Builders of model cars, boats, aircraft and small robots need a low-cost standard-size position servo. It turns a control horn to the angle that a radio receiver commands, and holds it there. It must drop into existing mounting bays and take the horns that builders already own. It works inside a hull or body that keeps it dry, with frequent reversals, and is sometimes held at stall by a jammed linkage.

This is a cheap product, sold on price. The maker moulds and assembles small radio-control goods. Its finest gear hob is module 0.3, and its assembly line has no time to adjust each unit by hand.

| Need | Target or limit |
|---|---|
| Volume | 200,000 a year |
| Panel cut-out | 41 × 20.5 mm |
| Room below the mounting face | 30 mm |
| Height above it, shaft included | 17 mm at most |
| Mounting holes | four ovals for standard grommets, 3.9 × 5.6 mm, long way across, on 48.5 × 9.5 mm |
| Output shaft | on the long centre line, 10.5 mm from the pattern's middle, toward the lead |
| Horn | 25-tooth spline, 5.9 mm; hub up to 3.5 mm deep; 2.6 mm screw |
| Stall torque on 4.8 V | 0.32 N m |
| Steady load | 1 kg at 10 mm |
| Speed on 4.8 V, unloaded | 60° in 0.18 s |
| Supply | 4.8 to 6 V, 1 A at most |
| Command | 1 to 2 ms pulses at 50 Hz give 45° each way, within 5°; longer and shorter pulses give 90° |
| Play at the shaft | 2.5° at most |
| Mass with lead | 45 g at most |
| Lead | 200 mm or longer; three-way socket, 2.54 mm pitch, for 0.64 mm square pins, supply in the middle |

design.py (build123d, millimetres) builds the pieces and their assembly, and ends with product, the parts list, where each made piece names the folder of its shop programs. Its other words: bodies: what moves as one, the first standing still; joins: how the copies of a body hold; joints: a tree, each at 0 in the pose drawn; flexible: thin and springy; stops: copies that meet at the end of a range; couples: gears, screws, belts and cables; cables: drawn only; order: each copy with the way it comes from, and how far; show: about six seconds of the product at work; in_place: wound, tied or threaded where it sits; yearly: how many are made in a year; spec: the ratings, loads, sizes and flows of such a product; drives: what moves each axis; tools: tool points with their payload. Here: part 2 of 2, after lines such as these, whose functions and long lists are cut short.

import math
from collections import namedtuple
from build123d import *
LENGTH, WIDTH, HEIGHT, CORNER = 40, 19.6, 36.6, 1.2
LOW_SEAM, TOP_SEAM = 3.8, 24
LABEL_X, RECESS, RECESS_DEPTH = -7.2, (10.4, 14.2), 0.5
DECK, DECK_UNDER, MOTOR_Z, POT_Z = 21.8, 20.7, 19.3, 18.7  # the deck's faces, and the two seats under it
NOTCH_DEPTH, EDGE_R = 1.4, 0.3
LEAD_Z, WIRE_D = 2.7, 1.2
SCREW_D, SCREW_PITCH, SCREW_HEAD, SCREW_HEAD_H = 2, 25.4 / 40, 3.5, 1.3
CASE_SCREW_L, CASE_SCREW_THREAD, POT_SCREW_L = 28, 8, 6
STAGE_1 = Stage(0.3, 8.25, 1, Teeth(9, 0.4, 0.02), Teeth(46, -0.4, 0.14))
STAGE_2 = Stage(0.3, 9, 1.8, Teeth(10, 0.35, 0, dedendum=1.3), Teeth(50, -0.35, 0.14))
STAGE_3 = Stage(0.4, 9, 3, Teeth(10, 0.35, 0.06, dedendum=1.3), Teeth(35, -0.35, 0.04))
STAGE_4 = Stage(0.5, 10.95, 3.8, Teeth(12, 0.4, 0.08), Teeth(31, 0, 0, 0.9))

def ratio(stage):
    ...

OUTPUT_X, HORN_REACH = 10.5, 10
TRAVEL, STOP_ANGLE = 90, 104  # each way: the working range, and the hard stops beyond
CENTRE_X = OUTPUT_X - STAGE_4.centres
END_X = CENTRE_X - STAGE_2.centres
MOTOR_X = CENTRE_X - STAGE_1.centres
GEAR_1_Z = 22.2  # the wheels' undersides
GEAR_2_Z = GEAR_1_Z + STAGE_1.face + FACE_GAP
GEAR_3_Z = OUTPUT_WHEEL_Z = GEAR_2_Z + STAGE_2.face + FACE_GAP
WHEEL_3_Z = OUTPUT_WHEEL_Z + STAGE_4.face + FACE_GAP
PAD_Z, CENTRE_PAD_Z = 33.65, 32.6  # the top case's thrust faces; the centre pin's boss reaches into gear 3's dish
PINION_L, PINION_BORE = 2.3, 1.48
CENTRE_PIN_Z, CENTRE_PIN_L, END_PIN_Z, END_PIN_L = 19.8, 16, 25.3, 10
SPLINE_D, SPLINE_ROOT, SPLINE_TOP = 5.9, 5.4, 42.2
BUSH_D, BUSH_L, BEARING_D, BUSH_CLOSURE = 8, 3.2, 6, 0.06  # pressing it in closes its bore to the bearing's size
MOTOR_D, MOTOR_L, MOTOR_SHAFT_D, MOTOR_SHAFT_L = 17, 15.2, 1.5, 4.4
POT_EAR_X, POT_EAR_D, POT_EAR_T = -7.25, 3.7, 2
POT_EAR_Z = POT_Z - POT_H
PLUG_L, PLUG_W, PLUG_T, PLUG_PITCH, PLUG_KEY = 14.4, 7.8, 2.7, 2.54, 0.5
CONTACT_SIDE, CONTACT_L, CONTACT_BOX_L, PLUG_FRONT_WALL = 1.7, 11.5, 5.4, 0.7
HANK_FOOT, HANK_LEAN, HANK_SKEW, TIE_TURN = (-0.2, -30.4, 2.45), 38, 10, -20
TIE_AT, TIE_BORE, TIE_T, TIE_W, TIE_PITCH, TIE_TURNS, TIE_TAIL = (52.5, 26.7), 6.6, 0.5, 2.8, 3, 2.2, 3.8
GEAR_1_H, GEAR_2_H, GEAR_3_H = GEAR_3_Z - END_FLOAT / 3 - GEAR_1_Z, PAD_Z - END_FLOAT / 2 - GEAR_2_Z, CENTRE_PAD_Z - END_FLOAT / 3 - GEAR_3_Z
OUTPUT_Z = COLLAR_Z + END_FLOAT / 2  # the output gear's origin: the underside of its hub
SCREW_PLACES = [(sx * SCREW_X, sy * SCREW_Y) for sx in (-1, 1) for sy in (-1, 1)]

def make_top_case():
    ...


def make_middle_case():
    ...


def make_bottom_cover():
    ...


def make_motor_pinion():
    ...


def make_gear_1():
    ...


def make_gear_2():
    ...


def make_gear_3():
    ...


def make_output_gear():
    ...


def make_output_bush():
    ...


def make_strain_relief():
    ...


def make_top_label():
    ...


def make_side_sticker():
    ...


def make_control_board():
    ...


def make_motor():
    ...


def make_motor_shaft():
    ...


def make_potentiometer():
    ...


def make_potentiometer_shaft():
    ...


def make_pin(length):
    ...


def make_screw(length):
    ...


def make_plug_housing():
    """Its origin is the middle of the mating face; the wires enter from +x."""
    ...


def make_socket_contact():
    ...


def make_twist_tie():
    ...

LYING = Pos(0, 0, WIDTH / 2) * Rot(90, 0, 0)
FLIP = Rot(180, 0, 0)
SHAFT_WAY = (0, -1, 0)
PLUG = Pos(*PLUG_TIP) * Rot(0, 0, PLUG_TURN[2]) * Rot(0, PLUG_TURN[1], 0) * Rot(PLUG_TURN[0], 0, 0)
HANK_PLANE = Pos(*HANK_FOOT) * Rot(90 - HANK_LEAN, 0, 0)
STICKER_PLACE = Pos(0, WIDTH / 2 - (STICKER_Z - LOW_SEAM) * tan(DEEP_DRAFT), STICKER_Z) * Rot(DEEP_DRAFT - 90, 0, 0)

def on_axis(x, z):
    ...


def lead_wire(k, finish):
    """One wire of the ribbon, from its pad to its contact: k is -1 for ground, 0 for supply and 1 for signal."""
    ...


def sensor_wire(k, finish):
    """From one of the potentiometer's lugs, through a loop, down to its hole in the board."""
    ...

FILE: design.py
if __name__ == "__main__":
    case_screw, contact = make_screw(CASE_SCREW_L), make_socket_contact()
    assembly = Compound(children=[
        LYING * make_middle_case(),  # Middle case-1
        LYING * make_top_case(),  # Top case-1
        LYING * make_bottom_cover(),  # Bottom cover-1
        LYING * Pos(OUTPUT_X, 0, OUTPUT_Z) * make_output_gear(),  # Output gear-1
        LYING * Pos(OUTPUT_X, 0, PAD_Z) * make_output_bush(),  # Output bush-1
        LYING * Pos(CENTRE_X, 0, GEAR_3_Z) * make_gear_3(),  # Third gear-1
        LYING * Pos(END_X, 0, GEAR_2_Z) * make_gear_2(),  # Second gear-1
        LYING * Pos(CENTRE_X, 0, GEAR_1_Z) * make_gear_1(),  # First gear-1
        LYING * Pos(CENTRE_X, 0, CENTRE_PIN_Z) * make_pin(CENTRE_PIN_L),  # Centre pin-1
        LYING * Pos(END_X, 0, END_PIN_Z) * make_pin(END_PIN_L),  # End pin-1
        LYING * Pos(MOTOR_X, 0, MOTOR_Z + MOTOR_SHAFT_L - PINION_L) * make_motor_pinion(),  # Motor pinion-1
        LYING * Pos(MOTOR_X, 0, MOTOR_Z) * make_motor(),  # Motor-1
        LYING * Pos(MOTOR_X, 0, MOTOR_Z) * make_motor_shaft(),  # Motor shaft-1
        LYING * Pos(OUTPUT_X, 0, POT_Z) * make_potentiometer(),  # Potentiometer-1
        LYING * Pos(OUTPUT_X, 0, POT_Z) * make_potentiometer_shaft(),  # Potentiometer shaft-1
        LYING * Pos(OUTPUT_X + POT_EAR_X, 0, POT_EAR_Z) * FLIP * make_screw(POT_SCREW_L),  # Potentiometer screw-1
        LYING * Pos(0, 0, LOW_SEAM) * FLIP * make_control_board(),  # Control board-1
        LYING * Pos(LENGTH / 2, 0, LEAD_Z) * make_strain_relief(),  # Strain relief-1
        *[LYING * Pos(x, y, NOTCH_DEPTH) * FLIP * case_screw for x, y in SCREW_PLACES],  # Case screw
        LYING * Pos(LABEL_X, 0, HEIGHT - RECESS_DEPTH) * make_top_label(),  # Top label-1
        LYING * STICKER_PLACE * make_side_sticker(),  # Side sticker-1
        PLUG * make_plug_housing(),  # Plug housing-1
        *[PLUG * Pos(PLUG_FRONT_WALL, k * PLUG_PITCH, 0) * contact for k in (-1, 0, 1)],  # Socket contact
        HANK_PLANE * Pos(*TIE_AT, -WIRE_D) * Rot(-90, 0, 0) * Rot(0, 0, TIE_TURN) * make_twist_tie(),  # Twist tie-1
    ])

MOTOR = "brushed DC motor 17 x 15 mm, 4.8 to 6 V; on 4.8 V 13000 rpm free, 2.1 mN m and 0.7 A at stall"
POTENTIOMETER = "servo potentiometer 10 mm, 5k linear, 220 deg, flatted 3 mm shaft"
PLUG_UNIT = "JR servo connector: 3-pin DC power and signal plug, 2.54 mm, 6 V 3 A"
ABOVE, BELOW = SHAFT_WAY, (0, 1, 0)
CASE_SCREWS = [f"Case screw-{k}" for k in range(1, 5)]
CONTACTS = [f"Socket contact-{k}" for k in range(1, 4)]

product = {
    "name": "Standard hobby servo",
    "yearly": 200000,
    "pieces": {
        "Top case": {"folder": "top_case", "material": "ABS", "finish": "#23282b plastic"},
        "Middle case": {"folder": "middle_case", "material": "ABS", "finish": "#23282b plastic"},
        "Bottom cover": {"folder": "bottom_cover", "material": "ABS", "finish": "#23282b plastic"},
        "Output gear": {"folder": "output_gear", "material": "PA6-GF30", "finish": "white plastic"},
        "Output bush": {"folder": "output_bush", "material": "PA6", "finish": "white plastic"},
        "Third gear": {"folder": "third_gear", "material": "PA6-GF30", "finish": "white plastic"},
        "Second gear": {"folder": "second_gear", "material": "PA6-GF30", "finish": "white plastic"},
        "First gear": {"folder": "first_gear", "material": "PA6", "finish": "white plastic"},
        "Motor pinion": {"folder": "motor_pinion", "material": "brass C360", "finish": "brass"},
        "Control board": {"folder": "control_board", "material": "FR4", "finish": "green plastic"},
        "Strain relief": {"folder": "strain_relief", "material": "TPE", "finish": "black rubber"},
        "Top label": {"folder": "top_label", "material": "PET", "finish": "#dcdcde plastic"},
        "Side sticker": {"folder": "side_sticker", "material": "PET", "finish": "#141618 plastic"},
        "Centre pin": {"bought": "hardened dowel pin 1.5 m6 x 16, ISO 8734", "material": "bearing steel 100Cr6", "finish": "steel"},
        "End pin": {"bought": "hardened dowel pin 1.5 m6 x 10, ISO 8734", "material": "bearing steel 100Cr6", "finish": "steel"},
        "Motor": {"bought": MOTOR, "material": "steel", "finish": "zinc steel", "grams": 14.6},
        "Motor shaft": {"bought": MOTOR, "material": "steel", "finish": "steel", "grams": 0.3},
        "Potentiometer": {"bought": POTENTIOMETER, "material": "PBT-GF30", "finish": "black plastic", "grams": 2},
        "Potentiometer shaft": {"bought": POTENTIOMETER, "material": "acetal (POM)", "finish": "black plastic", "grams": 0.2},
        "Potentiometer screw": {"bought": "pan head tapping screw 2 x 6, cross recess, JIS B 1122", "material": "steel", "finish": "zinc steel",
                                "threads": [{"male": True, "d": SCREW_D, "pitch": -SCREW_PITCH, "from": [0, 0, 0], "to": [0, 0, -POT_SCREW_L]}]},
        "Case screw": {"bought": "pan head tapping screw 2 x 28, cross recess, thread 8 long", "material": "steel", "finish": "blackened steel",
                       "threads": [{"male": True, "d": SCREW_D, "pitch": -SCREW_PITCH, "from": [0, 0, CASE_SCREW_THREAD - CASE_SCREW_L], "to": [0, 0, -CASE_SCREW_L]}]},
        "Plug housing": {"bought": PLUG_UNIT, "material": "PA6", "finish": "#23282b plastic", "grams": 0.25},
        "Socket contact": {"bought": PLUG_UNIT, "material": "phosphor bronze", "finish": "gold", "grams": 0.08},
        "Twist tie": {"bought": "twist tie 2.8 mm, PVC on soft steel wire", "material": "PVC", "finish": "#33383a plastic", "grams": 0.15, "flexible": True},
    },
    "bodies": {
        "case": ["Middle case-1"],
        "output": ["Output gear-1", "Potentiometer shaft-1"],
        "third gear": ["Third gear-1"],
        "second gear": ["Second gear-1"],
        "first gear": ["First gear-1"],
        "rotor": ["Motor shaft-1", "Motor pinion-1"],  # the armature turns too, but its mass is counted with the can
    },
    "joins": [
        ["Motor pinion-1", "Motor shaft-1", "press"],
        ["Centre pin-1", "Middle case-1", "press"],
        ["End pin-1", "Middle case-1", "press"],
        # Ribs grip these three; shoulders, the cover, the motor's peg and the shaft's flats carry the loads
        ["Motor-1", "Middle case-1", "press"],
        ["Output bush-1", "Top case-1", "press"],
        ["Potentiometer shaft-1", "Output gear-1", "press"],
        ["Control board-1", "Motor-1", "solder"],
        # Both labels are of self-adhesive film
        ["Top label-1", "Top case-1", "glue"],
        ["Side sticker-1", "Middle case-1", "glue"],
    ],
    "joints": [
        {"name": "output", "type": "hinge", "on": "case", "moves": "output", "at": on_axis(OUTPUT_X, PAD_Z + BUSH_L / 2), "axis": SHAFT_WAY, "range": [-STOP_ANGLE, STOP_ANGLE]},
        {"name": "third gear", "type": "hinge", "on": "case", "moves": "third gear", "at": on_axis(CENTRE_X, GEAR_3_Z + GEAR_3_H / 2), "axis": SHAFT_WAY},
        {"name": "second gear", "type": "hinge", "on": "case", "moves": "second gear", "at": on_axis(END_X, WHEEL_3_Z), "axis": SHAFT_WAY},
        {"name": "first gear", "type": "hinge", "on": "case", "moves": "first gear", "at": on_axis(CENTRE_X, GEAR_1_Z + GEAR_1_H / 2), "axis": SHAFT_WAY},
        {"name": "rotor", "type": "hinge", "on": "case", "moves": "rotor", "at": on_axis(MOTOR_X, MOTOR_Z), "axis": SHAFT_WAY},
    ],
    "stops": [{"joint": "output", "at": end, "between": ["Output gear-1", "Top case-1"]} for end in (-STOP_ANGLE, STOP_ANGLE)],
    "couples": [
        {"follows": "third gear", "drive": "output", "ratio": -ratio(STAGE_4), "between": ["Third gear-1", "Output gear-1"]},
        {"follows": "second gear", "drive": "third gear", "ratio": -ratio(STAGE_3), "between": ["Second gear-1", "Third gear-1"]},
        {"follows": "first gear", "drive": "second gear", "ratio": -ratio(STAGE_2), "between": ["First gear-1", "Second gear-1"]},
        {"follows": "rotor", "drive": "first gear", "ratio": -ratio(STAGE_1), "between": ["Motor pinion-1", "First gear-1"]},
    ],
    # On 4.8 V, 2.1 mN m x 231 x 0.9 a stage gives 0.32 N m at stall, a third of it steadily; 13000 rpm gives 60 deg in 0.18 s
    "drives": [{"joint": "output", "by": ["Motor-1", "Motor shaft-1"], "rated": 0.11, "peak": 0.32, "speed": 330, "brake": False}],
    "tools": [{"on": "Output gear-1", "at": on_axis(OUTPUT_X + HORN_REACH, SPLINE_TOP), "payload_kg": 1}],  # where the user's horn takes its load
    # Supply rail: 4.8 to 6 V from the receiver, 0.9 A at stall, by the red and black wires of the lead to J1 (plug 3 A, wires 26 AWG).
    # Sensor and logic rail: VREG, 2.5 V and 3 mA, from the regulator U2.
    # Command: pulses at 50 Hz by the yellow wire to J1.3 and the comparator U1. 1 to 2 ms give 45 deg each way, and a receiver's
    # 0.9 to 2.1 ms give 56 at most: with 13 deg of error in neutral the lug stays 35 deg from its stop. TRAVEL takes 0.55 to 2.6 ms.
    # Motor: H-bridge Q3 to Q6 (3.6 A), limited to 0.85 A, and to 0.3 A after 2 s at stall.
    # Its tabs are soldered straight into the board at M1. Plus on the tab at -y turns it, and so the
    # output, clockwise as seen from the horn.
    # Potentiometer: three wires to J2, its wiper to U1. Clockwise, the wiper moves toward the lug at +y, which is on VREG.
    # There is no holding brake, fuse or stop button: without pulses the bridge shorts the motor and drives no current.
    "cables": [
        lead_wire(-1, "black plastic"), lead_wire(0, "#d8202a plastic"), lead_wire(1, "#f2c818 plastic"),
        sensor_wire(-1, "brown plastic"), sensor_wire(0, "blue plastic"), sensor_wire(1, "#d8202a plastic"),
    ],
    "order": [
        {"put": ["Middle case-1"]},
        {"put": ["Potentiometer-1", "Potentiometer shaft-1"], "from": BELOW, "travel": 35},
        {"put": ["Potentiometer screw-1"], "from": BELOW, "travel": 25},
        {"group": "motor", "steps": [{"put": ["Motor-1", "Motor shaft-1"]}, {"put": ["Motor pinion-1"], "from": ABOVE, "travel": 6}]},
        {"put": ["@motor"], "from": BELOW, "travel": 26},
        {"put": ["Centre pin-1", "End pin-1"], "from": ABOVE, "travel": 14},
        {"put": ["First gear-1"], "from": ABOVE, "travel": 15},
        {"put": ["Second gear-1"], "from": ABOVE, "travel": 14},
        # The case is still open below, so a post of the nest backs the potentiometer while the output gear is pressed on
        {"put": ["Output gear-1"], "from": ABOVE, "travel": 13},
        {"put": ["Third gear-1"], "from": ABOVE, "travel": 18},
        # Teeth, pins, spigot and journal get silicone grease before the top goes on; it isn't listed
        {"group": "top", "steps": [{"put": ["Top case-1"]}, {"put": ["Output bush-1"], "from": BELOW, "travel": 14}]},
        {"put": ["@top"], "from": ABOVE, "travel": 21},
        # The servo is turned over for the last time. The potentiometer came with its three wires on, and the lead with its plug on
        # and the relief threaded over it: all six wires are soldered to the board beside the case, then the board to the motor
        {"put": ["Control board-1"], "from": BELOW, "travel": 14},
        {"put": ["Strain relief-1"], "from": BELOW, "travel": 6},
        {"put": ["Plug housing-1", *CONTACTS], "from": (0, 0, 1), "travel": 20},
        {"put": ["Bottom cover-1"], "from": BELOW, "travel": 8},
        {"put": CASE_SCREWS, "from": BELOW, "travel": 30},
        {"put": ["Top label-1"], "from": ABOVE, "travel": 8},
        {"put": ["Side sticker-1"], "from": (0, 0, 1), "travel": 5},
        {"put": ["Twist tie-1"], "in_place": "wound"},
    ],
    "show": [
        {"move": {"output": TRAVEL}, "seconds": 1.2},
        {"move": {"output": -TRAVEL}, "seconds": 2},
        {"move": {"output": 45}, "seconds": 1.4},
        {"move": {"output": -45}, "seconds": 0.9},
        {"move": {"output": 0}, "seconds": 0.6},
    ],
    "spec": {"grams": 39, "volts": 4.8, "watts": 3.4, "loads": [{"joint": "output", "newton_metres": 0.32}]},
}
